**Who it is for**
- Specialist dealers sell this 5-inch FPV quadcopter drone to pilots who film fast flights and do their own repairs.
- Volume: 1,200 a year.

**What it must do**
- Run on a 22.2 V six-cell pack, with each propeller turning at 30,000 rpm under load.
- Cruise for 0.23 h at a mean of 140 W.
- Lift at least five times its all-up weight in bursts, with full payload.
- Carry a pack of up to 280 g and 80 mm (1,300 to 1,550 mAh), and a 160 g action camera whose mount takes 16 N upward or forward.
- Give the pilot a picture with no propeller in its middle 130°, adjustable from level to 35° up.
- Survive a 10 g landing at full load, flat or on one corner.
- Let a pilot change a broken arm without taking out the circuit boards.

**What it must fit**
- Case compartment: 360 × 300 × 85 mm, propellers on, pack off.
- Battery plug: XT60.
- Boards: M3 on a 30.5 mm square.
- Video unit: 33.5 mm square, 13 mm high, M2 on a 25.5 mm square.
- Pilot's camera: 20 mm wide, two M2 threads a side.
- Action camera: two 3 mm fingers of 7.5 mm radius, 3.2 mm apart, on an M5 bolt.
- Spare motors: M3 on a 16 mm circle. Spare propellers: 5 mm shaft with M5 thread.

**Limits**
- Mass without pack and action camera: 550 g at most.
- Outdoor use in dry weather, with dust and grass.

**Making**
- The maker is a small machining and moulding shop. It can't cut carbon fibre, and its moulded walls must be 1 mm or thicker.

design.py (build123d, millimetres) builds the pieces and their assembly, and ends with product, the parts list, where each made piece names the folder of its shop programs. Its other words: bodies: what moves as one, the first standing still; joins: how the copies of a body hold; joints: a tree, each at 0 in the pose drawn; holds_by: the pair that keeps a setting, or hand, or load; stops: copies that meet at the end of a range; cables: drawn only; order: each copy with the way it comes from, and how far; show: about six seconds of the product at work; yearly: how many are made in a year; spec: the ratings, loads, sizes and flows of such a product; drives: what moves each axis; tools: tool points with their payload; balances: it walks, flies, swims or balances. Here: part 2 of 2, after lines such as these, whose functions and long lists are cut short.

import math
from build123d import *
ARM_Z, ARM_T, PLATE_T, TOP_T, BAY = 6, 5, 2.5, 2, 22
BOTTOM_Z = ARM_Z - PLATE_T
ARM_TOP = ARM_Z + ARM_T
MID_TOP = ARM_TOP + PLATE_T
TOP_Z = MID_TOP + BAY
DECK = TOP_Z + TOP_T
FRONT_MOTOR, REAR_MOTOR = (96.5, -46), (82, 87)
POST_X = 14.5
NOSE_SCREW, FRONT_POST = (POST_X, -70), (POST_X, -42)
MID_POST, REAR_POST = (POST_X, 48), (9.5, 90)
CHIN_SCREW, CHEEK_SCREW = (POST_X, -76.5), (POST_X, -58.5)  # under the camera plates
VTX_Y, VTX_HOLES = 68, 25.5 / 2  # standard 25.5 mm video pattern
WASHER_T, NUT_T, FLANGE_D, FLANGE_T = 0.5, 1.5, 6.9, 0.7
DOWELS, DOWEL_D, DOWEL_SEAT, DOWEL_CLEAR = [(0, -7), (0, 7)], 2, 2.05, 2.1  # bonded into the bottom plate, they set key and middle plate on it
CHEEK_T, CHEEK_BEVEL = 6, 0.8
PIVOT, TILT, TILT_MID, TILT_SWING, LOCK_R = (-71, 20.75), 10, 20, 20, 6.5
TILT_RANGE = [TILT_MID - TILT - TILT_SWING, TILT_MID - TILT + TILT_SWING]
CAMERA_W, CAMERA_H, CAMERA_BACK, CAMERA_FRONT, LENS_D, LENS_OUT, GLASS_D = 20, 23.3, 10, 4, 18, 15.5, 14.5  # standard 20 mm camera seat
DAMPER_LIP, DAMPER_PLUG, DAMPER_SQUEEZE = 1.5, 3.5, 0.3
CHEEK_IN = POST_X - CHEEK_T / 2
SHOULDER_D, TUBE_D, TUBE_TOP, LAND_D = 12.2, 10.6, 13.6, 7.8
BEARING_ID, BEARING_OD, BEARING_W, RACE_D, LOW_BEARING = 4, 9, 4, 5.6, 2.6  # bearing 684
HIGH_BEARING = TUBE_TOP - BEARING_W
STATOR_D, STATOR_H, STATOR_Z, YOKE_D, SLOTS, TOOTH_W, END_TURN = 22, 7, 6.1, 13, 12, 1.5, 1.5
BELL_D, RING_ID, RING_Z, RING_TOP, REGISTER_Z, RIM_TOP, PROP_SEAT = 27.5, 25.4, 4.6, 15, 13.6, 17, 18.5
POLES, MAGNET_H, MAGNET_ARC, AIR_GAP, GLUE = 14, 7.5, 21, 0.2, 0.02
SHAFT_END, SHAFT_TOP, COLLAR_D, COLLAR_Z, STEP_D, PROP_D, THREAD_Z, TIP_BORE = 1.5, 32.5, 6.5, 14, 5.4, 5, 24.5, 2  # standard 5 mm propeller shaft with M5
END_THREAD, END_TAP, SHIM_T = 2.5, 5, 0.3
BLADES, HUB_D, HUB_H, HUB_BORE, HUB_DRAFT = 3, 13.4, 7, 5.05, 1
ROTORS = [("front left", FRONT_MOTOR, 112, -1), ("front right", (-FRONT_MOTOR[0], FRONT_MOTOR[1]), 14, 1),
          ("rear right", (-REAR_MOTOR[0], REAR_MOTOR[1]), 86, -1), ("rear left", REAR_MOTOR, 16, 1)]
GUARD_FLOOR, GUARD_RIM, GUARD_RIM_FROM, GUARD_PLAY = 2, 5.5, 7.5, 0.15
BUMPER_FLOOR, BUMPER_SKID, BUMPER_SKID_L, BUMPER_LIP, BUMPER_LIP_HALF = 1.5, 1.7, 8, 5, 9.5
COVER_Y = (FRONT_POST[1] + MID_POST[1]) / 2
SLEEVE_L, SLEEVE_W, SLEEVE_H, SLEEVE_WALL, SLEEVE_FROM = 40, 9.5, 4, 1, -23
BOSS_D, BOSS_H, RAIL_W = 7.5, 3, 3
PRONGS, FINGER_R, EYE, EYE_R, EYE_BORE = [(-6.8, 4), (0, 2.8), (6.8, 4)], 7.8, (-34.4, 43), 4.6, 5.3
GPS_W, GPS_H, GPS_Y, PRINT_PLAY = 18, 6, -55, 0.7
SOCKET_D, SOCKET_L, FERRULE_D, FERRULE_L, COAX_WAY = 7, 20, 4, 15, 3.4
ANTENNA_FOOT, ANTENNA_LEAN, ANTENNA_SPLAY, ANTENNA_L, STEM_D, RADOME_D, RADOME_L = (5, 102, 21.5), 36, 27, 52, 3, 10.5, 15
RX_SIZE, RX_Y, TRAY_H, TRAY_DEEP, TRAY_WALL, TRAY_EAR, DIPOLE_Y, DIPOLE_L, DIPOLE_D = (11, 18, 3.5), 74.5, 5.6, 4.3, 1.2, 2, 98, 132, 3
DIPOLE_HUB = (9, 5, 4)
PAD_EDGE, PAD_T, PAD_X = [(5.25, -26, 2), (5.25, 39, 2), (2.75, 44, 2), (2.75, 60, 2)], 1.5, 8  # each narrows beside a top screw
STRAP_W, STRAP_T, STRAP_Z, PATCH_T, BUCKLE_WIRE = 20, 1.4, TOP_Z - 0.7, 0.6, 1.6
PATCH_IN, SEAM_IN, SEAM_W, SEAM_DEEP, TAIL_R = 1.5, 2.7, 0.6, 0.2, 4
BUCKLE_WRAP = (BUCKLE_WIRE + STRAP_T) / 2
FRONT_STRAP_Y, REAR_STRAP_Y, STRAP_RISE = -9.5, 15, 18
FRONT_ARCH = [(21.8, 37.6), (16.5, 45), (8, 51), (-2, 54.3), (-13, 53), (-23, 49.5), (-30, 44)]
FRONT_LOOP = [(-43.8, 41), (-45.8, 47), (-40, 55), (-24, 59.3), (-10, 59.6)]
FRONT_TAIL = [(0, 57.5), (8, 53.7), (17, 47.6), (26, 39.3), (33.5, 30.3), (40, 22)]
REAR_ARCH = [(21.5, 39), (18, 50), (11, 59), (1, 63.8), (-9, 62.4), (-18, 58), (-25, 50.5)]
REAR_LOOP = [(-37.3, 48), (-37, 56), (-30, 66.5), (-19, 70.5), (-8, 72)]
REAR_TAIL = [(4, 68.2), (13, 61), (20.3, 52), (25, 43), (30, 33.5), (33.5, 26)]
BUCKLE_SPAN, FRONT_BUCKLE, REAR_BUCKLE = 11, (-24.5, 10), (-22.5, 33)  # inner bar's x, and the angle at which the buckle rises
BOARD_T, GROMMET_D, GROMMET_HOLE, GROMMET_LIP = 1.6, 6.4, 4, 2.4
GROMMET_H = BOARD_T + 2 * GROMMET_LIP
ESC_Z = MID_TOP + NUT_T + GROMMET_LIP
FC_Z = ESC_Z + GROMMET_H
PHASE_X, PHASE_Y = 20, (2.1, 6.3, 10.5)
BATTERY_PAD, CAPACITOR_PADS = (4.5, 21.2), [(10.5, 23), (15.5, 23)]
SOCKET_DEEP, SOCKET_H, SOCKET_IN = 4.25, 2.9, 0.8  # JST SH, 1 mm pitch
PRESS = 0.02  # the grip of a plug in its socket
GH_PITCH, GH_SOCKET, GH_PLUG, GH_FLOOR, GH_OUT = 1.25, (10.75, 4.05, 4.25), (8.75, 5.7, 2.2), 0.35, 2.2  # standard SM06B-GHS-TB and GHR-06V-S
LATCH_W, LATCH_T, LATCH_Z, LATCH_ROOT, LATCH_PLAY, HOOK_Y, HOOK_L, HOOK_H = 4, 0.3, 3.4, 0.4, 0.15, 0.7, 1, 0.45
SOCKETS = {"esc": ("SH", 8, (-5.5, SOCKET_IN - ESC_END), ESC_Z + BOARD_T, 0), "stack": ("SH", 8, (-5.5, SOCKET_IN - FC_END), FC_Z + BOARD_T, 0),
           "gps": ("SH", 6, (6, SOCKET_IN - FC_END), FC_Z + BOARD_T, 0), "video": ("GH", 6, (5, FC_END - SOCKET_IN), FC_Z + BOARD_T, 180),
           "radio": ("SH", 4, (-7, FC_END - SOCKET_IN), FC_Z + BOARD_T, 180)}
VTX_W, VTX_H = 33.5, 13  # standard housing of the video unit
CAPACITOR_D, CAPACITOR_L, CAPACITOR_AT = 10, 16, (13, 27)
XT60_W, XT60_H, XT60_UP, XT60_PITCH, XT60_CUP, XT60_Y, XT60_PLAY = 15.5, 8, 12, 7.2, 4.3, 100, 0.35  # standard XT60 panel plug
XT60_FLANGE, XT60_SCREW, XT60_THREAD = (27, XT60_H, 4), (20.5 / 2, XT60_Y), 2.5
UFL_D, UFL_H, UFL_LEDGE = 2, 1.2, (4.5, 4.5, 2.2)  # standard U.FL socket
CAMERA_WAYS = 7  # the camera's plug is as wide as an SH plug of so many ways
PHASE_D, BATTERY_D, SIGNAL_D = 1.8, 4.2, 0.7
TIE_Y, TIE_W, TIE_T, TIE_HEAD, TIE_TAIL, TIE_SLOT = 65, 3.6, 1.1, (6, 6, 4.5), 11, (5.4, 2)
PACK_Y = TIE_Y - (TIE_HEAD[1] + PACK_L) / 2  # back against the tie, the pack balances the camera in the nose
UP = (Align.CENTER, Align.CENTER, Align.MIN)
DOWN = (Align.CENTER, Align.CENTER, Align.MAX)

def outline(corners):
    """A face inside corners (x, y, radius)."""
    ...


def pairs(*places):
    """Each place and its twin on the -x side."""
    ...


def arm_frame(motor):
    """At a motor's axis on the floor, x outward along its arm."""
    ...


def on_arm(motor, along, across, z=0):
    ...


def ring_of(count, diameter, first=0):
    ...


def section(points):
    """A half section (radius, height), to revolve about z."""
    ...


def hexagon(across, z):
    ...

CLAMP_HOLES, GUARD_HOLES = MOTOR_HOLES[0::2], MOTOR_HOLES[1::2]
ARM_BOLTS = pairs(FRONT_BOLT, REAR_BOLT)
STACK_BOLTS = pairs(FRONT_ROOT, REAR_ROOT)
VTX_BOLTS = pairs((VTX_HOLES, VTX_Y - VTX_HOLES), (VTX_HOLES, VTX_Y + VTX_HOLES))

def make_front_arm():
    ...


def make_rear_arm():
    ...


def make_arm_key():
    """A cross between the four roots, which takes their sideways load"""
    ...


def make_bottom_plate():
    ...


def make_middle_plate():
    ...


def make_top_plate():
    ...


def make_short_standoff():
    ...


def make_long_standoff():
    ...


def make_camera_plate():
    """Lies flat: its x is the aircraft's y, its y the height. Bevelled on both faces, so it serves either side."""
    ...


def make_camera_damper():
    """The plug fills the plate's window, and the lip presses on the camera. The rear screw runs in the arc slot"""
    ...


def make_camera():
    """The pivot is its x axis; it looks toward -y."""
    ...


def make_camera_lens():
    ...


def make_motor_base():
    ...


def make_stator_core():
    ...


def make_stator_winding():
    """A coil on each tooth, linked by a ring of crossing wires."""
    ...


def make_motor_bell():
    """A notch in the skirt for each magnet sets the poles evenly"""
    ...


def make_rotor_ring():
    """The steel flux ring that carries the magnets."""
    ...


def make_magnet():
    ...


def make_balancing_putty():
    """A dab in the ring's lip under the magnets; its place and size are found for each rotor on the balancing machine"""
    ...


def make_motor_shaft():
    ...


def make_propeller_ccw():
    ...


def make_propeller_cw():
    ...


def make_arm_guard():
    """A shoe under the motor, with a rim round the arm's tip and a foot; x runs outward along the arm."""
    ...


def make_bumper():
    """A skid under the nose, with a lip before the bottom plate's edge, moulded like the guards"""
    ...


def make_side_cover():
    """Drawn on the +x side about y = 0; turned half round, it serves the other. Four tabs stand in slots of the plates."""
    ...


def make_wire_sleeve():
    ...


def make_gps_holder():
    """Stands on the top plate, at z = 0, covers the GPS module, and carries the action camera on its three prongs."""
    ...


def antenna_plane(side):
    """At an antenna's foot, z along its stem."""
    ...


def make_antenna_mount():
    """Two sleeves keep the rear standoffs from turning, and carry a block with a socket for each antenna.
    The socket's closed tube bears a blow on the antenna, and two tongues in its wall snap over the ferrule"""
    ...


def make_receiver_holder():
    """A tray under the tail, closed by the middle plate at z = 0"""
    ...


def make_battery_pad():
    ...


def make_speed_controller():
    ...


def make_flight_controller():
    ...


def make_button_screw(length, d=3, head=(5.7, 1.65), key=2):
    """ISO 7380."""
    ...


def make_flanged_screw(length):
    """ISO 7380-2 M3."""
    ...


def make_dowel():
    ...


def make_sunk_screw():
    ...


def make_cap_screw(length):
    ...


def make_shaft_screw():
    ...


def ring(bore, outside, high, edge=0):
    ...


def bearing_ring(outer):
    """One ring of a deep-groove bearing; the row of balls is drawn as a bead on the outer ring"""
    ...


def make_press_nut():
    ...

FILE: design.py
def lock_nut(d, across, hex_top, top, flange=0):
    with BuildPart() as part:
        extrude(hexagon(across, 0), hex_top)
        revolve(section([(0, 0), (across * 0.6, 0), (across * 0.6, hex_top - 0.7), (across * 0.48, hex_top), (0, hex_top)]), Axis.Z, mode=Mode.INTERSECT)
        Cylinder(across * 0.47, top, align=UP)
        fillet(part.edges().sort_by(Axis.Z)[-1], across / 10)
        if flange:
            revolve(section([(0, 0), (flange / 2, 0), (flange / 2, 0.7), (across / 2 - 0.2, 1.6), (0, 1.6)]), Axis.Z)
        Hole(d / 2)
    return part.part


def make_o_ring():
    with BuildPart() as part:
        Torus(BEARING_ID / 2 + 0.5, 0.5)
    return part.part


def make_grommet():
    neck, lip, top = GROMMET_HOLE / 2, GROMMET_LIP, GROMMET_H
    with BuildPart() as part:
        revolve(section([(1.5, 0), (2.7, 0), (GROMMET_D / 2, 0.5), (GROMMET_D / 2, lip), (neck, lip), (neck, top - lip), (GROMMET_D / 2, top - lip), (GROMMET_D / 2, top - 0.5), (2.7, top), (1.5, top)]), Axis.Z)
    return part.part


def mouth(ways):
    """The room for a keyed plug in a socket; it opens at y = 0 toward -y."""
    with BuildPart() as part:
        with Locations((0, 0, 0.4)):
            Box(ways + 0.8, 3, 2, align=(Align.CENTER, Align.MIN, Align.MIN))
            Box(ways + 1.4, 3, 0.6, align=(Align.CENTER, Align.MIN, Align.MIN))  # keyways
    return part.part


def antenna_ledge():
    """The room round a U.FL socket, which stands on z = 0."""
    with BuildPart() as part:
        Box(*UFL_LEDGE, align=UP)
        Cylinder(UFL_D / 2, UFL_H, align=UP, mode=Mode.SUBTRACT)
    return part.part


# The units' sockets, each in its unit's own frame
VTX_SOCKET, VTX_CAMERA_SOCKET, RX_SOCKET, GPS_SOCKET = Pos(6.5, -VTX_W / 2, 8.5), Pos(0, -VTX_W / 2, 1.5), Pos(0, -RX_SIZE[1] / 2, 0.4), Location((0, GPS_W / 2, 0), 180)
VTX_UFL = [Pos(x, y, VTX_H - UFL_LEDGE[2]) for x, y in pairs((3, (VTX_W - UFL_LEDGE[1]) / 2))]
RX_UFL = Pos(0, (RX_SIZE[1] - UFL_LEDGE[1]) / 2, RX_SIZE[2] - UFL_LEDGE[2])


def make_video_unit():
    sockets = [VTX_SOCKET * mouth(6), VTX_CAMERA_SOCKET * mouth(CAMERA_WAYS), *(place * antenna_ledge() for place in VTX_UFL)]
    with BuildPart() as part:
        with BuildSketch():
            RectangleRounded(VTX_W, VTX_W, 3)
        extrude(amount=VTX_H)
        chamfer(part.edges().group_by(Axis.Z)[-1], 0.6)
        with Locations((0, 0, VTX_H)):
            with GridLocations(3.5, 0, 7, 1):
                Box(1.5, 24, 0.8, align=DOWN, mode=Mode.SUBTRACT)  # cooling grooves
        with Locations(*((x, y - VTX_Y) for x, y in VTX_BOLTS)):
            Cylinder(1, 4.5, align=UP, mode=Mode.SUBTRACT)  # M2
        with BuildSketch(Plane.YZ.offset(VTX_W / 2)):
            with Locations((0, VTX_H / 2)):
                SlotOverall(8.4, 2.6)  # USB-C
        extrude(amount=-6, mode=Mode.SUBTRACT)
        add(sockets, mode=Mode.SUBTRACT)
    return part.part


def make_video_antenna():
    with BuildPart() as part:
        with Locations((0, 0, ANTENNA_L)):
            Cylinder(RADOME_D / 2, RADOME_L, align=DOWN)
        fillet(part.edges().filter_by(GeomType.CIRCLE), 1.8)
        Cylinder(STEM_D / 2, ANTENNA_L - RADOME_L, align=UP)
        Cylinder(FERRULE_D / 2, FERRULE_L, align=UP)
    return part.part


def make_gps_module():
    socket = GPS_SOCKET * mouth(6)
    with BuildPart() as part:
        Box(GPS_W, GPS_W, GPS_H - 3, align=UP)
        Box(GPS_W - 3, GPS_W - 3, GPS_H, align=UP)  # ceramic patch
        add(socket, mode=Mode.SUBTRACT)
    return part.part


def make_receiver():
    sockets = [RX_SOCKET * mouth(4), RX_UFL * antenna_ledge()]
    with BuildPart() as part:
        Box(*RX_SIZE, align=UP)
        fillet(part.edges().filter_by(Axis.Y), 0.8)
        add(sockets, mode=Mode.SUBTRACT)
    return part.part


def make_receiver_antenna():
    with BuildPart() as part:
        Cylinder(DIPOLE_D / 2, DIPOLE_L, rotation=(0, 90, 0))
        fillet(part.edges().filter_by(GeomType.CIRCLE), 1)
        Box(*DIPOLE_HUB)
    return part.part


def make_capacitor():
    with BuildPart() as part:
        Cylinder(CAPACITOR_D / 2, CAPACITOR_L, align=UP)
        fillet(part.edges().filter_by(GeomType.CIRCLE), 0.6)
    return part.part


def make_antenna_plug():
    """U.FL; its lead leaves toward +y."""
    with BuildPart() as part:
        Cylinder(UFL_D / 2 + 0.4, UFL_H + 0.7, align=UP)
        with Locations((0, 0, UFL_H)):
            Box(1.4, UFL_LEDGE[1] / 2, 1.4, align=(Align.CENTER, Align.MIN, Align.CENTER))
        Cylinder((UFL_D - PRESS) / 2, UFL_H, align=UP, mode=Mode.SUBTRACT)
    return part.part


def make_battery_plug():
    """XT60 panel plug: its flange lies under the top plate, at z = 0, its keyed shell stands up through it, and the solder cups hang below"""
    x, y, cut = XT60_W / 2, XT60_H / 2, 2.5
    shell = outline([(x, -y, 0.8), (x, y, 0.8), (cut - x, y, 0.8), (-x, y - cut, 0.8), (-x, cut - y, 0.8), (cut - x, -y, 0.8)])
    hollow, poles = Pos(0, 0, XT60_UP) * offset(shell, -0.7), pairs((XT60_PITCH / 2, 0))
    with BuildPart() as part:
        with BuildSketch():
            RectangleRounded(*XT60_FLANGE[:2], 3)
        extrude(amount=-XT60_FLANGE[2])
        extrude(shell, XT60_UP, dir=(0, 0, 1))
        extrude(hollow, 8, dir=(0, 0, -1), mode=Mode.SUBTRACT)
        with Locations(*poles):
            Cylinder(1.75, XT60_UP - 1, align=UP)
            Cylinder(XT60_CUP / 2, XT60_FLANGE[2] + XT60_CUP, align=DOWN)
        with Locations(*pairs((XT60_SCREW[0], 0))):
            Hole(XT60_THREAD / 2)  # brass nuts, M2.5
    return part.part


def make_cable_tie():
    """Pulled tight through the top plate, at z = 0, and round both battery leads under it; the tail is cut short."""
    wide, high = 2 * BATTERY_D, TOP_T + BATTERY_D
    with BuildPart() as part:
        with BuildSketch(Plane.XZ):
            with Locations((0, -high / 2)):
                RectangleRounded(wide + 2 * TIE_T, high + 2 * TIE_T, TIE_T)
                Rectangle(wide, high, mode=Mode.SUBTRACT)
            with Locations((0, TIE_HEAD[2] / 2)):
                Rectangle(TIE_TAIL, TIE_T, align=(Align.MIN, Align.MIN))
        extrude(amount=TIE_W / 2, both=True)
        Box(*TIE_HEAD, align=UP)
    return part.part


def make_socket(ways):
    """JST SH side-entry socket; its mouth lies at y = 0 and faces -y."""
    room = mouth(ways)
    with BuildPart() as part:
        Box(ways + 2, SOCKET_DEEP, SOCKET_H, align=(Align.CENTER, Align.MIN, Align.MIN))
        add(room, mode=Mode.SUBTRACT)
    return part.part


def make_plug(ways):
    with BuildPart() as part:
        with Locations((0, 0, 0.4)):
            Box(ways + 0.8 + PRESS, 3, 2, align=(Align.CENTER, Align.MIN, Align.MIN))
            Box(ways + 1.4, 3, 0.6, align=(Align.CENTER, Align.MIN, Align.MIN))  # keys
            Box(ways + 2, 1.5, 2.4, align=(Align.CENTER, Align.MAX, Align.MIN))
    return part.part


def make_video_socket():
    """JST GH side-entry socket; its mouth lies at y = 0 and faces -y, and the plug's latch catches in the window of its roof"""
    wide, long, high = GH_PLUG
    corner, deep = (Align.CENTER, Align.MIN, Align.MIN), long - GH_OUT
    with BuildPart() as part:
        Box(*GH_SOCKET, align=corner)
        with Locations((0, 0, GH_FLOOR)):
            Box(wide, deep, high, align=corner, mode=Mode.SUBTRACT)
            Box(LATCH_W + 2 * LATCH_PLAY, deep, LATCH_Z + LATCH_T + LATCH_PLAY - GH_FLOOR, align=corner, mode=Mode.SUBTRACT)  # the latch's way keys the plug
        with Locations((0, HOOK_Y - LATCH_PLAY, LATCH_Z)):
            Box(LATCH_W + 2 * LATCH_PLAY, HOOK_L + 2 * LATCH_PLAY, GH_SOCKET[2], align=corner, mode=Mode.SUBTRACT)
    return part.part


def make_video_plug():
    """JST GH plug; a finger presses the tail of its latch down to free it"""
    nose, back, top = GH_PLUG[1] - GH_OUT, GH_FLOOR + GH_PLUG[2], LATCH_Z + LATCH_T
    with BuildPart() as part:
        with Locations((0, -GH_OUT, GH_FLOOR)):
            Box(*GH_PLUG, align=(Align.CENTER, Align.MIN, Align.MIN))
        with BuildSketch(Plane.YZ):
            Polygon((nose, back), (nose, top), (HOOK_Y + HOOK_L, top), (HOOK_Y, top + HOOK_H), (HOOK_Y, top), (-GH_OUT, top), (-GH_OUT, LATCH_Z),
                    (nose - LATCH_ROOT, LATCH_Z), (nose - LATCH_ROOT, back), align=None)
        extrude(amount=LATCH_W / 2, both=True)
    return part.part


def band(lines, shift, thick):
    """A strip of webbing along smooth lines, seen from the front."""
    def side(line, way):
        count = 6 + round(line.length / 2)
        steps = [k / count for k in range(count + 1)]
        return Edge.make_spline([line @ t + (line % t).cross(Vector(0, 0, 1)) * (shift + way * thick / 2) for t in steps], tangents=[line % 0, line % 1], scale=False)
    left, right = ([side(line, way) for line in lines] for way in (1, -1))
    return Plane.XZ * Face(Wire([*left, *right, Edge.make_line(left[0] @ 0, right[0] @ 0), Edge.make_line(left[-1] @ 1, right[-1] @ 1)]))


def strap_lines(buckle, arch, loop, tail):
    """From the sewn eye under the top plate, over the battery's place, round the buckle and back to the tail."""
    inner = Vector(buckle[0], STRAP_Z + BUCKLE_WRAP)
    round_bar = lambda bar, *angles: Edge.make_three_point_arc(*(bar + Vector(BUCKLE_WRAP, 0).rotate(Axis.Z, a) for a in angles))
    eye = round_bar(inner, 60, 180, 270)
    under = Edge.make_line(eye @ 1, (STRAP_RISE, STRAP_Z))
    turn = round_bar(inner + Vector(BUCKLE_SPAN, 0).rotate(Axis.Z, 180 - buckle[1]), -10, -60, -110)
    over = Edge.make_spline([under @ 1, *arch, turn @ 0], tangents=[(1, 0), turn % 0], scale=False)
    back = Edge.make_spline([turn @ 1, *loop, *tail], tangents=[turn % 1, (Vector(tail[-1]) - Vector(tail[-2])).normalized()], scale=False)
    return eye, under, over, turn, back


def strap(buckle, arch, loop, tail):
    with BuildPart() as part:
        extrude(band(strap_lines(buckle, arch, loop, tail), 0, STRAP_T), STRAP_W, dir=(0, 1, 0))
        fillet([edge for edge in part.edges().filter_by(GeomType.LINE) if math.dist((edge.center().X, edge.center().Z), tail[-1]) < 0.1], TAIL_R)
    return part.part


def strap_patch(buckle, arch, loop, tail):
    """The stiff leather grip on the tail, with a stitched seam along each edge."""
    back = strap_lines(buckle, arch, loop, tail)[-1]
    line = [back.trim(back.param_at_point(tail[0]), 0.94)]
    grip, seam = band(line, -(STRAP_T + PATCH_T) / 2, PATCH_T), band(line, -STRAP_T / 2 - PATCH_T, 2 * SEAM_DEEP)
    with BuildPart() as part:
        extrude(Pos(0, PATCH_IN, 0) * grip, STRAP_W - 2 * PATCH_IN, dir=(0, 1, 0))
        extrude([Pos(0, y, 0) * seam for y in (SEAM_IN, STRAP_W - SEAM_IN - SEAM_W)], SEAM_W, dir=(0, 1, 0), mode=Mode.SUBTRACT)
    return part.part


def make_buckle():
    with BuildPart() as part:
        with BuildLine() as wire:
            FilletPolyline((0, -1.5), (BUCKLE_SPAN, -1.5), (BUCKLE_SPAN, STRAP_W + 1.5), (0, STRAP_W + 1.5), radius=1.5, close=True)
        with BuildSketch(wire.wire() ^ 0):
            Circle(BUCKLE_WIRE / 2)
        sweep()
    return part.part


# ---------------------------------------------------------------- Assembly
FRONT_STRAP, REAR_STRAP = (FRONT_BUCKLE, FRONT_ARCH, FRONT_LOOP, FRONT_TAIL), (REAR_BUCKLE, REAR_ARCH, REAR_LOOP, REAR_TAIL)
FLIP = Rot(180, 0, 0)
ARMS = [arm_frame(place) for _, place, _, _ in ROTORS]
STATORS = [frame * Pos(0, 0, ARM_TOP) for frame in ARMS]
BELLS = [Location((*place, ARM_TOP), angle) for _, place, angle, _ in ROTORS]
CAMERA, DAMPERS = (Pos(0, *PIVOT) * Rot(-tilt, 0, 0) for tilt in (TILT, TILT_MID))
CAMERA_SCREW_X = CHEEK_IN + DAMPER_PLUG
VTX, GPS, RECEIVER = Pos(0, VTX_Y, MID_TOP), Pos(0, GPS_Y, DECK), Pos(0, RX_Y, ARM_TOP - TRAY_DEEP)
ANTENNA_PLUGS = [*(VTX * place for place in VTX_UFL), RECEIVER * RX_UFL]


def at(places, z, turn=Location()):
    return [Pos(x, y, z) * turn for x, y in places]


def socket_place(name):
    *_, mouth, z, turn = SOCKETS[name]
    return Location((*mouth, z), turn)


def buckle_place(y, buckle):
    return Pos(buckle[0], y, STRAP_Z + BUCKLE_WRAP) * Rot(0, buckle[1] - 180, 0)


if __name__ == "__main__":
    front_arm, rear_arm, short_post, long_post = make_front_arm(), make_rear_arm(), make_short_standoff(), make_long_standoff()
    cheek, damper, cover, pad, guard, sleeve = make_camera_plate(), make_camera_damper(), make_side_cover(), make_battery_pad(), make_arm_guard(), make_wire_sleeve()
    base, core, winding, bell, flux_ring, magnet, shaft = make_motor_base(), make_stator_core(), make_stator_winding(), make_motor_bell(), make_rotor_ring(), make_magnet(), make_motor_shaft()
    outer_ring, inner_ring, shim, washer = bearing_ring(True), bearing_ring(False), ring(BEARING_ID + 0.1, RACE_D, SHIM_T), ring(3.2, 7, WASHER_T)
    screws = {length: make_button_screw(length) for length in (8, 10)}
    flanged, plug_screw = {length: make_flanged_screw(length) for length in (10, 12, 30)}, make_button_screw(6, XT60_THREAD, (4.7, 1.4), 1.5)
    dowel, putty, antenna_plug = make_dowel(), make_balancing_putty(), make_antenna_plug()
    sunk_screw, camera_screw, video_screw, shaft_screw = make_sunk_screw(), make_cap_screw(8), make_cap_screw(6), make_shaft_screw()
    press_nut, stack_nut, prop_nut = make_press_nut(), lock_nut(3, 5.5, 2.4, 4), lock_nut(5, 8, 4.6, 6.3, 11.5)
    o_ring, grommet, antenna, buckle = make_o_ring(), make_grommet(), make_video_antenna(), make_buckle()
    propellers = {1: make_propeller_ccw(), -1: make_propeller_cw()}
    sockets, plugs = ({ways: make(ways) for ways in (4, 6, 8)} for make in (make_socket, make_plug))
    arm_places = [Pos(0, 0, ARM_Z), Pos(0, 0, ARM_TOP) * Rot(0, 180, 0)]
    assembly = Compound(children=[
        Pos(0, 0, BOTTOM_Z) * make_bottom_plate(),  # Bottom plate-1
        Pos(0, 0, ARM_TOP) * make_middle_plate(),  # Middle plate-1
        Pos(0, 0, TOP_Z) * make_top_plate(),  # Top plate-1
        Pos(0, 0, ARM_Z) * make_arm_key(),  # Arm key-1
        *[place * dowel for place in at(DOWELS, BOTTOM_Z)],  # Dowel
        *[place * front_arm for place in arm_places],  # Front arm
        *[place * rear_arm for place in arm_places],  # Rear arm
        *[place * press_nut for place in at(ARM_BOLTS + STACK_BOLTS, MID_TOP)],  # Press nut
        *[place * washer for place in at(pairs(NOSE_SCREW, FRONT_POST), DECK + BOSS_H)],  # Washer
        *[place * flanged[12] for place in at(ARM_BOLTS, BOTTOM_Z, FLIP)],  # Arm screw, thread lock
        *[place * flanged[30] for place in at(STACK_BOLTS, BOTTOM_Z, FLIP)],  # Stack screw, thread lock
        *[place * long_post for place in at(pairs(FRONT_POST), ARM_Z)],  # Long standoff
        *[place * short_post for place in at(pairs(MID_POST, REAR_POST), MID_TOP)],  # Short standoff
        *[place * screws[8] for place in at(pairs(FRONT_POST, CHEEK_SCREW), BOTTOM_Z, FLIP) + at(pairs(MID_POST), ARM_TOP, FLIP)],  # Frame screw, thread lock
        *[place * screws[10] for place in at(pairs(CHIN_SCREW), BOTTOM_Z - BUMPER_FLOOR, FLIP) + at(pairs(REAR_POST), ARM_TOP - TRAY_EAR, FLIP)],  # Holder screw, thread lock
        *[place * screws[10] for place in at(pairs(NOSE_SCREW, FRONT_POST), DECK + BOSS_H + WASHER_T)],  # Nose screw, thread lock
        *[place * sunk_screw for place in at(pairs(MID_POST, REAR_POST), DECK)],  # Top screw, thread lock
        *[Plane.YZ.offset(side * POST_X - CHEEK_T / 2).location * cheek for side in (1, -1)],  # Camera plate
        *[DAMPERS * Plane((side * CHEEK_IN, 0, 0), x_dir=(0, 1, 0), z_dir=(side, 0, 0)).location * damper for side in (1, -1)],  # Camera damper
        CAMERA * make_camera(),  # Camera-1
        CAMERA * Plane.XZ.offset(LENS_OUT - 1.5).location * make_camera_lens(),  # Camera lens-1
        *[CAMERA * Pos(side * CAMERA_SCREW_X, y, 0) * Rot(0, side * 90, 0) * camera_screw for side in (1, -1) for y in (0, LOCK_R)],  # Camera screw, thread lock
        make_bumper(),  # Bumper-1
        Pos(0, 0, DECK) * make_gps_holder(),  # GPS holder-1
        GPS * make_gps_module(),  # GPS module-1
        *[Location((0, COVER_Y, 0), turn) * cover for turn in (0, 180)],  # Side cover
        *[place * guard for place in ARMS],  # Arm guard
        *[place * Pos(SLEEVE_FROM - SLEEVE_L, 0, 0) * sleeve for place in STATORS],  # Wire sleeve
        *[place * hole * screws[8] for place in ARMS for hole in at(CLAMP_HOLES, ARM_Z, FLIP)],  # Motor screw, thread lock
        *[place * hole * flanged[10] for place in ARMS for hole in at(GUARD_HOLES, ARM_Z - GUARD_FLOOR, FLIP)],  # Guard screw, thread lock
        *[place * base for place in STATORS],  # Motor base
        *[place * Pos(0, 0, STATOR_Z) * core for place in STATORS],  # Motor stator
        *[place * Pos(0, 0, STATOR_Z) * winding for place in STATORS],  # Motor winding
        *[place * Pos(0, 0, z) * outer_ring for place in STATORS for z in (LOW_BEARING, HIGH_BEARING)],  # Bearing outer ring
        *[place * Pos(0, 0, z) * inner_ring for place in BELLS for z in (LOW_BEARING, HIGH_BEARING)],  # Bearing inner ring
        *[place * bell for place in BELLS],  # Motor bell
        *[place * Pos(0, 0, RING_Z) * flux_ring for place in BELLS],  # Rotor ring
        *[place * Location((0, 0, REGISTER_Z - MAGNET_H), 360 * k / POLES) * magnet for place in BELLS for k in range(POLES)],  # Magnet
        *[place * Pos(0, 0, REGISTER_Z - MAGNET_H - GLUE) * putty for place in BELLS],  # Balancing putty
        *[place * shaft for place in BELLS],  # Motor shaft
        *[place * Pos(0, 0, LOW_BEARING - SHIM_T) * shim for place in BELLS],  # Shim
        *[place * Pos(0, 0, (SHAFT_END + LOW_BEARING - SHIM_T) / 2) * o_ring for place in BELLS],  # O-ring
        *[place * Pos(0, 0, SHAFT_END) * FLIP * shaft_screw for place in BELLS],  # Shaft screw
        *[place * Pos(0, 0, PROP_SEAT) * propellers[-1] for place in BELLS[0::2]],  # Propeller CW
        *[place * Pos(0, 0, PROP_SEAT) * propellers[1] for place in BELLS[1::2]],  # Propeller CCW
        *[place * Pos(0, 0, PROP_SEAT + HUB_H) * prop_nut for place in BELLS],  # Propeller nut
        Pos(0, 0, ESC_Z) * make_speed_controller(),  # Speed controller-1
        Pos(0, 0, FC_Z) * make_flight_controller(),  # Flight controller-1
        *[place * grommet for z in (ESC_Z, FC_Z) for place in at(STACK_BOLTS, z - GROMMET_LIP)],  # Grommet
        *[place * stack_nut for place in at(STACK_BOLTS, FC_Z + BOARD_T + GROMMET_LIP)],  # Stack nut
        *[socket_place(name) * sockets[8] for name in ("esc", "stack")],  # Socket 8-way
        socket_place("gps") * sockets[6],  # Socket 6-way-1
        socket_place("video") * make_video_socket(),  # Video socket-1
        socket_place("radio") * sockets[4],  # Socket 4-way-1
        *[socket_place(name) * plugs[8] for name in ("esc", "stack")],  # Plug 8-way
        *[place * plugs[6] for place in (socket_place("gps"), GPS * GPS_SOCKET, VTX * VTX_SOCKET)],  # Plug 6-way
        socket_place("video") * make_video_plug(),  # Video plug-1
        *[place * plugs[4] for place in (socket_place("radio"), RECEIVER * RX_SOCKET)],  # Plug 4-way
        VTX * VTX_CAMERA_SOCKET * make_plug(CAMERA_WAYS),  # Camera plug-1
        *[place * antenna_plug for place in ANTENNA_PLUGS],  # Antenna plug
        Pos(*CAPACITOR_AT, MID_TOP + CAPACITOR_D / 2) * Rot(-90, 0, 0) * make_capacitor(),  # Capacitor-1
        Pos(0, XT60_Y, TOP_Z) * make_battery_plug(),  # Battery plug-1
        *[place * plug_screw for place in at(pairs(XT60_SCREW), DECK)],  # Plug screw, thread lock
        Pos(0, TIE_Y, DECK) * make_cable_tie(),  # Cable tie-1
        VTX * make_video_unit(),  # Video unit-1
        *[place * video_screw for place in at(VTX_BOLTS, ARM_TOP, FLIP)],  # Video screw, thread lock
        make_antenna_mount(),  # Antenna mount-1
        *[antenna_plane(side).location * antenna for side in (1, -1)],  # Video antenna
        Pos(0, 0, ARM_TOP) * make_receiver_holder(),  # Receiver holder-1
        RECEIVER * make_receiver(),  # Receiver-1
        Pos(0, DIPOLE_Y, ARM_TOP - TRAY_DEEP + DIPOLE_HUB[2] / 2) * make_receiver_antenna(),  # Receiver antenna-1
        *[place * pad for place in at(pairs((PAD_X, 0)), DECK)],  # Battery pad
        Pos(0, FRONT_STRAP_Y, 0) * strap(*FRONT_STRAP),  # Front strap-1
        Pos(0, REAR_STRAP_Y, 0) * strap(*REAR_STRAP),  # Rear strap-1
        Pos(0, FRONT_STRAP_Y, 0) * strap_patch(*FRONT_STRAP),  # Front strap grip-1
        Pos(0, REAR_STRAP_Y, 0) * strap_patch(*REAR_STRAP),  # Rear strap grip-1
        buckle_place(FRONT_STRAP_Y, FRONT_BUCKLE) * buckle,  # Strap buckle-1
        buckle_place(REAR_STRAP_Y, REAR_BUCKLE) * buckle,  # Strap buckle-2
    ])


# ---------------------------------------------------------------- Product
def copies(name, count, first=1):
    return [f"{name}-{k}" for k in range(first, first + count)]


def screws_of(kind, count, first=1):
    return copies(f"{kind} screw, thread lock", count, first)


def each(name, motor, count):
    """The copies that belong to one motor."""
    return copies(name, count, (motor - 1) * count + 1)


def put(names, way=None, travel=20, **more):
    return {"put": names, **({"from": way, "travel": travel} if way else {}), **more}


def thread(male, d, pitch, start, end):
    return {"male": male, "d": d, "pitch": pitch, "from": list(start), "to": list(end)}


def made(folder, material, finish, **more):
    return {"folder": folder, "material": material, "finish": finish, **more}


def bought(name, material, finish, grams, **more):
    return {"bought": name, "material": material, "finish": finish, "grams": grams, **more}


def cable(d, finish, *points):
    """points: (place, direction) on the frame, or (body, place, direction)."""
    return {"d": d, "finish": finish, "through": [[p[0] if len(p) == 3 else "frame", list(p[-2]), list(Vector(p[-1]).normalized())] for p in points]}

def phase_lead(motor, k):
    """From under the winding, through the sleeve, high over the middle plate's edge and through the side cover's notch to its pad; lead 0 lands nearest the middle."""
    sx, sy = math.copysign(1, motor[0]), math.copysign(1, motor[1])
    across, inward = sx * sy * (k - 1) * (PHASE_D + 0.2), Vector(on_arm(motor, -1, 0)) - Vector(motor)
    lane = ARM_TOP + SLEEVE_H / 2
    return cable(PHASE_D, "black rubber", (on_arm(motor, -8.6, across, ARM_TOP + STATOR_Z - END_TURN - 0.6), inward + Vector(0, 0, -0.5)),
                 (on_arm(motor, -15, across, lane), inward), (on_arm(motor, SLEEVE_FROM - SLEEVE_L, across, lane), inward),
                 ((sx * (31.1 - 1.9 * k), 23.5 + 1.3 * k, 18), (-0.3 * sx, -1, 0.3)) if sy > 0 else ((sx * (31.4 - 1.5 * k), -17.3 - 1.3 * k, 17.2), (-0.9 * sx, 1, 1)),
                 ((sx * PHASE_X, sy * PHASE_Y[k], ESC_Z + BOARD_T + PHASE_D / 2), (-sx, -sy * (1.2 if sy > 0 else 0.7), 0)))


def battery_lead(side, finish):
    """From its pad, through the tie on the top plate's flat underside, and between the rear standoffs to the plug's cup; it passes no edge."""
    pad, tied, low, high, cup = side * BATTERY_PAD[0], side * BATTERY_D / 2, ESC_Z + BOARD_T + BATTERY_D / 2, TOP_Z - BATTERY_D / 2, TOP_Z - XT60_FLANGE[2] - XT60_CUP / 2
    return cable(BATTERY_D, finish, ((pad, BATTERY_PAD[1], low), AFT), ((pad, 24, low), AFT), ((tied, 58, high), AFT), ((tied, TIE_Y + TIE_W, high), AFT),
                 ((tied, REAR_POST[1], cup), AFT), ((side * (XT60_PITCH / 2 - 0.5), XT60_Y - XT60_CUP / 2, cup), (side * 0.25, 1, 0)))


def plug_back(socket, out=1.5):
    return tuple((socket * Pos(0, -out, 1.5)).position)


def antenna_lead_end(plug):
    return tuple((plug * Pos(0, UFL_LEDGE[1] / 2, UFL_H)).position)


def harness(colours, start, end, *between, flat=False, pitch=1):
    """Wires side by side at both ends, and gathered into a round bundle between them unless flat. Each point is (place, direction); pitch is that of the first plug."""
    ways = len(colours)
    row = [Vector(k - (ways - 1) / 2, 0, 0) for k in range(ways)]
    bundle = row if flat else [Vector(x, 0, z) for x, z in sorted(ring_of(ways, ways * SIGNAL_D / 2.5, 15))]
    return [cable(SIGNAL_D, f"{colour} rubber", (Vector(start[0]) + row[k] * pitch, start[1]), *((Vector(place) + bundle[k], way) for place, way in between), (Vector(end[0]) + row[k], end[1]))
            for k, colour in enumerate(colours)]


ABOVE, BELOW, AFT, FORE, LEFT, RIGHT = [0, 0, 1], [0, 0, -1], [0, 1, 0], [0, -1, 0], [1, 0, 0], [-1, 0, 0]
MOTORS = range(1, 5)
PROPELLERS = {1: "Propeller CW-1", 2: "Propeller CCW-1", 3: "Propeller CW-2", 4: "Propeller CCW-2"}
CARBON = "carbon fibre"  # bought ready cut to these outlines, half the fibres along each arm
NYLON = "PA12"
BLACK, TEAL, ANODISED, SCREW = "#141414 plastic", "#009c84 clear plastic", "black anodised", "blackened steel"
STRAP = "hook-and-loop strap 20 x 250 with steel buckle"
STATOR = "wound stator 2207, 12 slots, 1950 rpm/V, 45 A, for a sensorless brushless motor"
CAMERA_UNIT = "digital FPV camera, 20 mm, 1/1.3 inch"

product = {
    "name": "5-inch FPV quadcopter drone",
    "yearly": 1200,
    "pieces": {
        "Bottom plate": made("bottom_plate", CARBON, BLACK), "Middle plate": made("middle_plate", CARBON, BLACK), "Top plate": made("top_plate", CARBON, BLACK),
        "Front arm": made("front_arm", CARBON, BLACK), "Rear arm": made("rear_arm", CARBON, BLACK), "Arm key": made("arm_key", CARBON, BLACK),
        "Long standoff": made("long_standoff", "aluminium 6061-T6", ANODISED), "Short standoff": made("short_standoff", "aluminium 6061-T6", ANODISED),
        "Camera plate": made("camera_plate", "aluminium 7075-T6", ANODISED), "Camera damper": made("camera_damper", "silicone", "black rubber"),
        "Motor base": made("motor_base", "aluminium 7075-T6", ANODISED), "Motor bell": made("motor_bell", "aluminium 7075-T6", ANODISED),
        "Rotor ring": made("rotor_ring", "mild steel S235", "black paint"),
        "Motor shaft": made("motor_shaft", "stainless steel 420", "stainless steel", threads=[thread(True, PROP_D, 0.8, (0, 0, SHAFT_TOP), (0, 0, THREAD_Z)), thread(False, END_THREAD, 0.45, (0, 0, SHAFT_END), (0, 0, SHAFT_END + END_TAP))]),
        "Propeller CW": made("propeller_cw", "PC", TEAL), "Propeller CCW": made("propeller_ccw", "PC", TEAL),
        "Arm guard": made("arm_guard", "TPU", BLACK), "Bumper": made("bumper", "TPU", BLACK), "Side cover": made("side_cover", "PC-ABS", BLACK),
        "Wire sleeve": made("wire_sleeve", "PVC", "#2b2622 plastic"), "Battery pad": made("battery_pad", "rubber CR", "#6b6238 plastic"),  # CR stands for silicone
        "GPS holder": made("gps_holder", NYLON, BLACK), "Antenna mount": made("antenna_mount", NYLON, BLACK), "Receiver holder": made("receiver_holder", NYLON, BLACK),
        "Speed controller": made("speed_controller", "FR4", "black plastic"), "Flight controller": made("flight_controller", "FR4", "black plastic"),
        "Press nut": {"bought": "CLINCH M3"},
        "Washer": {"bought": "ISO7089 M3", "finish": SCREW}, "Stack nut": {"bought": "ISO10511 M3", "finish": SCREW},
        **{f"{kind} screw, thread lock": {"bought": size, "finish": SCREW} for kind, size in {
            "Frame": "ISO7380 M3x8", "Holder": "ISO7380 M3x10", "Nose": "ISO7380 M3x10", "Motor": "ISO7380 M3x8", "Plug": "ISO7380 M2.5x6",
            "Top": "ISO10642 M3x8", "Camera": "ISO4762 M2x8", "Video": "ISO4762 M2x6"}.items()},
        **{f"{kind} screw, thread lock": bought(f"flanged button head socket screw M3x{length}, 10.9, threaded to the head", "steel", SCREW, grams, threads=[thread(True, 3, 0.5, (0, 0, 0), (0, 0, -length))])
           for kind, length, grams in (("Guard", 10, 0.75), ("Arm", 12, 0.85), ("Stack", 30, 1.65))},
        "Dowel": {"bought": "ISO2338 2x10"},
        "Shaft screw": bought("wafer-head socket screw M2.5x4, thread lock", "steel", SCREW, 0.4, threads=[thread(True, END_THREAD, 0.45, (0, 0, 0), (0, 0, -4))]),
        "Propeller nut": bought("low flanged nylon-insert lock nut M5", "aluminium", ANODISED, 0.7, threads=[thread(False, PROP_D, 0.8, (0, 0, 0), (0, 0, 6.3))]),
        "Bearing outer ring": {"bought": "BEARING 684"}, "Bearing inner ring": {"bought": "BEARING 684"}, "O-ring": {"bought": "ORING 4x1"},
        "Shim": bought("shim washer 4 x 5.6 x 0.3", "brass", "brass", 0.03),
        "Motor stator": bought(STATOR, "steel", "grey steel", 8), "Motor winding": bought(STATOR, "copper", "copper", 6),
        "Magnet": bought("arc magnet N52SH for a 2207 rotor, 7.5 x 4.4 x 1.5", "NdFeB", "nickel", 0.37),
        "Balancing putty": bought("epoxy resin balancing putty", "resin", "#2a5caa plastic", 0.012),
        "Camera": bought(CAMERA_UNIT, "aluminium", BLACK, 15, threads=[thread(False, 2, 0.4, (side * CAMERA_W / 2, y, 0), (side * (CAMERA_W / 2 - 4), y, 0)) for side in (1, -1) for y in (0, LOCK_R)]),
        "Camera lens": bought(CAMERA_UNIT, "glass", "#070a10 plastic", 1),
        "Video unit": bought("digital video transmitter 33.5 x 33.5, 7.4 to 26.4 V, 10 W", "aluminium", "grey aluminium", 17,
                             threads=[thread(False, 2, 0.4, (x, y - VTX_Y, 0), (x, y - VTX_Y, 4.5)) for x, y in VTX_BOLTS]),
        "Video antenna": bought("antenna 5.8 GHz with U.FL lead", "ABS", "#1c1c1c plastic", 2.5),
        "GPS module": bought("GPS module 18 x 18 with ceramic patch, 5 V", "ceramic", "#b9a58a plastic", 5),
        "Receiver": bought("radio receiver 915 MHz, 5 V", "FR4", BLACK, 1.5), "Receiver antenna": bought("T antenna 915 MHz with U.FL lead", "ABS", BLACK, 3.5),
        "Capacitor": bought("electrolytic capacitor 470uF 35V, low ESR, 10 x 16", "aluminium", "#1d2a1d plastic", 2.2),
        "Battery plug": bought("XT60 panel plug with two M2.5 nuts, 60 A, for a six-cell pack", "PA6", BLACK, 5,
                               threads=[thread(False, XT60_THREAD, 0.45, (x, 0, 0), (x, 0, -XT60_FLANGE[2])) for x, _ in pairs(XT60_SCREW)]),
        "Camera plug": bought("keyed plug of the camera's micro-coaxial lead", "PA6", BLACK, 0.15), "Antenna plug": bought("U.FL plug on an antenna's lead", "brass", "brass", 0.03),
        "Cable tie": bought("parallel-entry cable tie 3.6 x 100", "PA6", "#e6dfc8 plastic", 0.3),
        "Grommet": bought("silicone board grommet M3, for a 4 mm hole", "silicone", "#e0c020 plastic", 0.15),
        **{f"Socket {ways}-way": bought(f"JST SH socket, {ways} ways", "PA6", "white plastic", 0.03 * ways) for ways in (4, 6, 8)},
        **{f"Plug {ways}-way": bought(f"JST SH plug, {ways} ways", "PA6", "white plastic", 0.02 * ways) for ways in (4, 6, 8)},
        "Video socket": bought("JST GH socket, 6 ways", "PA6", "white plastic", 0.25), "Video plug": bought("JST GH plug with latch, 6 ways", "PA6", "white plastic", 0.15),
        **{f"{end} strap": bought(STRAP, "fabric", "black fabric", 5) for end in ("Front", "Rear")},
        **{f"{end} strap grip": bought(STRAP, "leather", "#c98a4a plastic", 0.5) for end in ("Front", "Rear")},
        "Strap buckle": bought(STRAP, "steel", SCREW, 1.3),
    },
    "bodies": {
        "frame": ["Bottom plate-1"],
        **{f"{ROTORS[m - 1][0]} rotor": [*(f"{name}-{m}" for name in ("Motor bell", "Rotor ring", "Motor shaft", "Shim", "O-ring", "Shaft screw", "Balancing putty", "Propeller nut")),
                                         PROPELLERS[m], *each("Bearing inner ring", m, 2), *each("Magnet", m, POLES)] for m in MOTORS},
        "camera": ["Camera-1", "Camera lens-1", *screws_of("Camera", 4)],
    },
    "joins": [
        *([nut, "Middle plate-1", "press"] for nut in copies("Press nut", 8)), *([pin, "Bottom plate-1", "glue"] for pin in copies("Dowel", 2)),
        *(join for m in MOTORS for join in (
            [f"Motor stator-{m}", f"Motor base-{m}", "glue"], [f"Motor bell-{m}", f"Motor shaft-{m}", "press"], [f"Rotor ring-{m}", f"Motor bell-{m}", "glue"],
            *([race, f"Motor base-{m}", "press"] for race in each("Bearing outer ring", m, 2)),  # lightly, with retaining compound, against the land
            [f"Bearing inner ring-{2 * m}", f"Motor shaft-{m}", "press"],  # a slip fit: its balls hold the upper inner ring against the shaft's step
            *([piece, f"Rotor ring-{m}", "glue"] for piece in (*each("Magnet", m, POLES), f"Balancing putty-{m}")))),
        # The sleeves are bonded along both feet; pads, GPS, receiver and its antenna are stuck on with double-sided tape; heat-shrink tube covers the receiver and the battery plug's cups, since the carbon conducts
        *([f"Wire sleeve-{m}", arm_copy, "glue"] for m, arm_copy in zip(MOTORS, ("Front arm-1", "Front arm-2", "Rear arm-2", "Rear arm-1"))),
        *([pad_copy, "Top plate-1", "glue"] for pad_copy in copies("Battery pad", 2)),
        ["GPS module-1", "Top plate-1", "glue"], ["Receiver-1", "Receiver holder-1", "glue"], ["Receiver antenna-1", "Receiver holder-1", "glue"],
        ["Capacitor-1", "Middle plate-1", "glue"],  # bedded in silicone
        ["Cable tie-1", "Top plate-1", "tie"],  # keeps the battery leads off the video unit, and their shaking off the pads
        *([stem, "Antenna mount-1", "snap"] for stem in copies("Video antenna", 2)),
        ["Socket 8-way-1", "Speed controller-1", "solder"],
        *([socket, "Flight controller-1", "solder"] for socket in ("Socket 8-way-2", "Socket 6-way-1", "Video socket-1", "Socket 4-way-1")),
        ["Video plug-1", "Video socket-1", "snap"],
        # The other plugs are held by their friction locks, and pulled by hand
        *([f"Plug {way}", f"Socket {way}", "press"] for way in ("8-way-1", "8-way-2", "6-way-1", "4-way-1")), ["Plug 6-way-2", "GPS module-1", "press"],
        *([plug, "Video unit-1", "press"] for plug in ("Plug 6-way-3", "Camera plug-1", *copies("Antenna plug", 2))), *([plug, "Receiver-1", "press"] for plug in ("Plug 4-way-2", "Antenna plug-3")),
        *([f"{end} strap-1", "Top plate-1", "tie"] for end in ("Front", "Rear")),  # looped round the plate, and shut by hook and loop
    ],
    "joints": [
        *({"name": f"{name} rotor", "type": "hinge", "on": "frame", "moves": f"{name} rotor", "at": [*place, ARM_TOP + TUBE_TOP], "axis": [0, 0, hand]} for name, place, _, hand in ROTORS),
        {"name": "camera tilt", "type": "hinge", "on": "frame", "moves": "camera", "at": [0, *PIVOT], "axis": RIGHT, "range": TILT_RANGE, "holds_by": ["Camera damper-1", "Camera-1"]},
    ],
    "stops": [{"joint": "camera tilt", "at": end, "between": ["Camera screw, thread lock-2", "Camera plate-1"]} for end in TILT_RANGE],
    # Direct drive: 4.9 mN m an ampere, so 0.1 N m at 21 A and 0.21 N m at 45 A; 30,000 rpm under load.
    "drives": [{"joint": f"{ROTORS[m - 1][0]} rotor", "by": [f"Motor stator-{m}", f"Rotor ring-{m}"], "rated": 0.1, "peak": 0.21, "speed": 180000, "brake": False} for m in MOTORS],
    "tools": [{"on": "Top plate-1", "at": [0, PACK_Y, DECK], "payload_kg": 0.28}, {"on": "GPS holder-1", "at": [0, *EYE], "payload_kg": 0.16}],  # the pack, and an action camera
    "balances": True,
    # Rails
    #   battery, 22.2 V (25.2 V full), 8 A in a hover, 35 A at the lasting limit and over 90 A in short bursts: XT60 plug, two 12 AWG leads, speed controller with two shunts, 470 uF capacitor
    #   10 V, 0.3 A and 3.3 V, 0.1 A on the speed controller: gate drivers, and the four motor controllers
    #   9 V, 2 A on the flight controller: video unit and camera; 5 V, 2 A: GPS, receiver, and 3.3 V for processor, gyro, barometer and log memory
    # Loads and signals
    #   each motor: one bridge of the speed controller, three 20 AWG leads, 45 A peak; its position is read from the idle phase, and it brakes electrically
    #   stack harness, 8 ways: battery, ground, current signal, telemetry and four throttle lines
    #   video unit: 6 ways, 9 V and a serial port, on a GH plug at the flight controller, so that it can't change places with the GPS lead; camera: coaxial bundle from the video unit; two coaxial leads to the antennas
    #   GPS: 6 ways, 5 V, a serial port and the two-wire bus; receiver: 4 ways, 5 V and a serial port; one coaxial lead to its antenna
    #   protection: such an aircraft has no fuse; each board has a suppressor diode, and the flight controller watches the pack's voltage and current, and pulls the throttle back to 35 A after a short burst
    #   cooling: the air of flight passes over the speed controller, through the open nose and the side covers' notches and vents; it bears its rated current only so cooled, and is set to cut back by its own temperature
    #   stop: the disarm switch on the pilot's radio stops the bridges, and pulling the plug isolates them
    "cables": [
        *(phase_lead(place, k) for _, place, _, _ in ROTORS for k in range(3)),
        battery_lead(1, "red rubber"), battery_lead(-1, "black rubber"),
        *(cable(0.8, finish, ((x, y, ESC_Z + BOARD_T + 0.4), AFT), ((x, CAPACITOR_AT[1], ESC_Z + BOARD_T + 0.4), AFT)) for (x, y), finish in zip(CAPACITOR_PADS, ("red rubber", "black rubber"))),
        *harness(["black", "red", *["white"] * 6], (plug_back(socket_place("esc")), FORE), (plug_back(socket_place("stack")), AFT), ((-5.5, -29.5, FC_Z), ABOVE), flat=True),
        *harness(["black", "red", *["black"] * 4], (plug_back(GPS * GPS_SOCKET), AFT), (plug_back(socket_place("gps")), AFT),
                 ((0, -41.8, TOP_Z + 0.5), BELOW), ((2, -41, 27), (0.1, 0.2, -1)), ((4.5, -33, 22.5), (0.2, 1, 0)), flat=True),  # the loop lets its plug come up through the top plate
        *harness([*["black"] * 5, "red"], (plug_back(socket_place("video"), GH_OUT), AFT), (plug_back(VTX * VTX_SOCKET), AFT), ((9, 33, 26.5), AFT), ((8.5, 40, 25.5), (-0.2, 1, -0.2)), pitch=GH_PITCH),
        *harness(["white", "white", "red", "black"], (plug_back(socket_place("radio")), AFT), (plug_back(RECEIVER * RX_SOCKET), AFT),
                 ((-10, 36, ARM_TOP + 2), (0, 0.7, -1)), ((-5, 50, ARM_TOP - 2.5), (0.5, 1, 0))),
        cable(2.2, "black rubber", ("camera", (CAMERA * Pos(0, CAMERA_BACK, 0)).position, (CAMERA * Pos(0, 1, 0)).position - CAMERA.position),
              ((0, -47, 14), AFT), ((0, -35, MID_TOP + 1.3), AFT), ((0, 38, MID_TOP + 1.3), AFT), (plug_back(VTX * VTX_CAMERA_SOCKET), AFT)),
        *(cable(1.1, "black rubber", (antenna_plane(side).origin, -antenna_plane(side).z_dir), ((side * 2, 95.5, MID_TOP + 3.5), FORE), ((side * 2.5, 89.5, MID_TOP + 7.5), (0, -0.6, 1)), (antenna_lead_end(plug), FORE))
          for side, plug in zip((1, -1), ANTENNA_PLUGS)),
        cable(1.1, "black rubber", (antenna_lead_end(ANTENNA_PLUGS[2]), AFT), ((0, DIPOLE_Y - DIPOLE_HUB[1] / 2, ARM_TOP - 2), AFT)),
    ],
    "order": [
        *(step for m in MOTORS for step in (
            {"group": f"bell {m}", "steps": [put([f"Motor shaft-{m}"]), put([f"Motor bell-{m}"], ABOVE), put([f"Rotor ring-{m}"], BELOW), put(each("Magnet", m, POLES), BELOW),
                                             put([f"Balancing putty-{m}"], in_place="poured")]},  # cured, then balanced in two planes to 15 mg at the ring
            {"group": f"motor {m}", "steps": [
                put([f"Motor base-{m}"]), put([f"Motor stator-{m}", f"Motor winding-{m}"], ABOVE),
                put([f"Bearing outer ring-{2 * m - 1}", f"Bearing inner ring-{2 * m - 1}"], BELOW), put([f"Bearing outer ring-{2 * m}", f"Bearing inner ring-{2 * m}"], ABOVE),
                put([f"@bell {m}"], ABOVE), put([f"Shim-{m}"], BELOW), put([f"O-ring-{m}"], BELOW), put([f"Shaft screw-{m}"], BELOW)]})),
        {"group": "middle", "steps": [put(["Middle plate-1"]), put(copies("Press nut", 8), ABOVE)]},
        {"group": "receiver", "steps": [put(["Receiver holder-1"]), put(["Receiver-1", "Receiver antenna-1"], ABOVE), put(["Antenna plug-3"], ABOVE), put(["Plug 4-way-2"], FORE, 5)]},
        {"group": "tail", "steps": [put(["Antenna mount-1"]), put(copies("Short standoff", 2, 3), ABOVE, 25),  # the antennas' leads are drawn through before the mount goes on
                                    *(put([f"Video antenna-{k}"], list(antenna_plane(side).z_dir), 30) for k, side in ((1, 1), (2, -1)))]},
        {"group": "deck", "steps": [put(["Top plate-1"]), put(["GPS module-1", *copies("Battery pad", 2)], ABOVE), put(["Battery plug-1"], BELOW), put(screws_of("Plug", 2), ABOVE)]},
        {"group": "cage", "steps": [put(["Camera-1", "Camera lens-1"]), *(put([f"{name}-{k}"], way) for name in ("Camera damper", "Camera plate") for k, way in ((1, LEFT), (2, RIGHT))),
                                    put(screws_of("Camera", 2), LEFT), put(screws_of("Camera", 2, 3), RIGHT)]},
        {"group": "speed controller", "steps": [put(["Speed controller-1"]), put(["Socket 8-way-1"], ABOVE), put(copies("Grommet", 4), ABOVE)]},  # grommets are squeezed through their holes
        {"group": "flight controller", "steps": [put(["Flight controller-1"]), put(["Socket 8-way-2", "Socket 6-way-1", "Video socket-1", "Socket 4-way-1"], ABOVE), put(copies("Grommet", 4, 5), ABOVE)]},
        put(["Bottom plate-1"]), put(copies("Dowel", 2), ABOVE), put(["Arm key-1"], ABOVE), put(["@middle"], ABOVE), put(screws_of("Stack", 4), BELOW, 35),
        # With the stack screws a turn loose, each arm slides in between the plates until its fork and root seat, and takes its screw; then all eight are drawn tight
        *(step for arm_copy, bolt, motor in zip([*copies("Front arm", 2), *copies("Rear arm", 2)], screws_of("Arm", 4), pairs(FRONT_MOTOR, REAR_MOTOR))
          for step in (put([arm_copy], list(Vector(on_arm(motor, 1, 0)) - Vector(motor)), 40), put([bolt], BELOW))),
        put(["Video unit-1"], ABOVE), put(screws_of("Video", 4), BELOW),
        *(step for post, k in zip([*copies("Long standoff", 2), *copies("Short standoff", 2)], (1, 2, 5, 6)) for step in (put([post], ABOVE, 35), put(screws_of("Frame", 1, k), BELOW))),
        put(["@cage"], ABOVE, 40), put(screws_of("Frame", 2, 3), BELOW), put(["Bumper-1"], BELOW), put(screws_of("Holder", 2), BELOW), put(["Camera plug-1"], FORE, 5),
        put(["@tail"], ABOVE, 30), put(["@receiver"], BELOW), put(screws_of("Holder", 2, 3), BELOW), put(copies("Antenna plug", 2), ABOVE), put(["Plug 6-way-3"], FORE, 5),
        *(step for m in MOTORS for step in (put([f"@motor {m}"], ABOVE), put(each("Motor screw, thread lock", m, 2), BELOW))),  # 0.6 N m
        put(copies("Arm guard", 4), BELOW), put(screws_of("Guard", 8), BELOW), put(copies("Wire sleeve", 4), ABOVE),  # the guards' screws only snug
        put(["@speed controller"], ABOVE, 30), put(["Capacitor-1"], ABOVE, 30), put(["@flight controller"], ABOVE, 30), put(copies("Stack nut", 4), ABOVE),
        put([*copies("Plug 8-way", 2), "Plug 6-way-1"], FORE, 5), put(["Video plug-1", "Plug 4-way-1"], AFT, 5),
        put(copies("Side cover", 2), ABOVE, 30), put(["@deck"], ABOVE), put(screws_of("Top", 4), ABOVE), put(["Plug 6-way-2"], AFT, 4),
        put(["GPS holder-1"], ABOVE), put(copies("Washer", 4), ABOVE), put(screws_of("Nose", 4), ABOVE), put(["Cable tie-1"], in_place="tied"),
        *(put([f"{end} strap-1", f"{end} strap grip-1", f"Strap buckle-{k}"], in_place="threaded") for k, end in ((1, "Front"), (2, "Rear"))),
        put(list(PROPELLERS.values()), ABOVE), put(copies("Propeller nut", 4), ABOVE),
    ],
    "show": [
        {"move": {"camera tilt": TILT_RANGE[0]}, "seconds": 0.6}, {"move": {"camera tilt": TILT_RANGE[1]}, "seconds": 0.9}, {"move": {"camera tilt": 0}, "seconds": 0.5},
        {"move": {f"{name} rotor": 360 for name, *_ in ROTORS}, "seconds": 1.5, "steady": True}, {"move": {f"{name} rotor": 2160 for name, *_ in ROTORS}, "seconds": 2.5, "steady": True},
    ],
    "spec": {"grams": 490, "volts": 22.2, "watts": 140, "run_hours": 0.23, "rpm": 30000, "use": "outdoor",
             "loads": [{"on": "GPS holder-1", "newtons": 16, "way": way, "at": [0, *EYE]} for way in (ABOVE, FORE)]},  # the action camera at 10 g
}
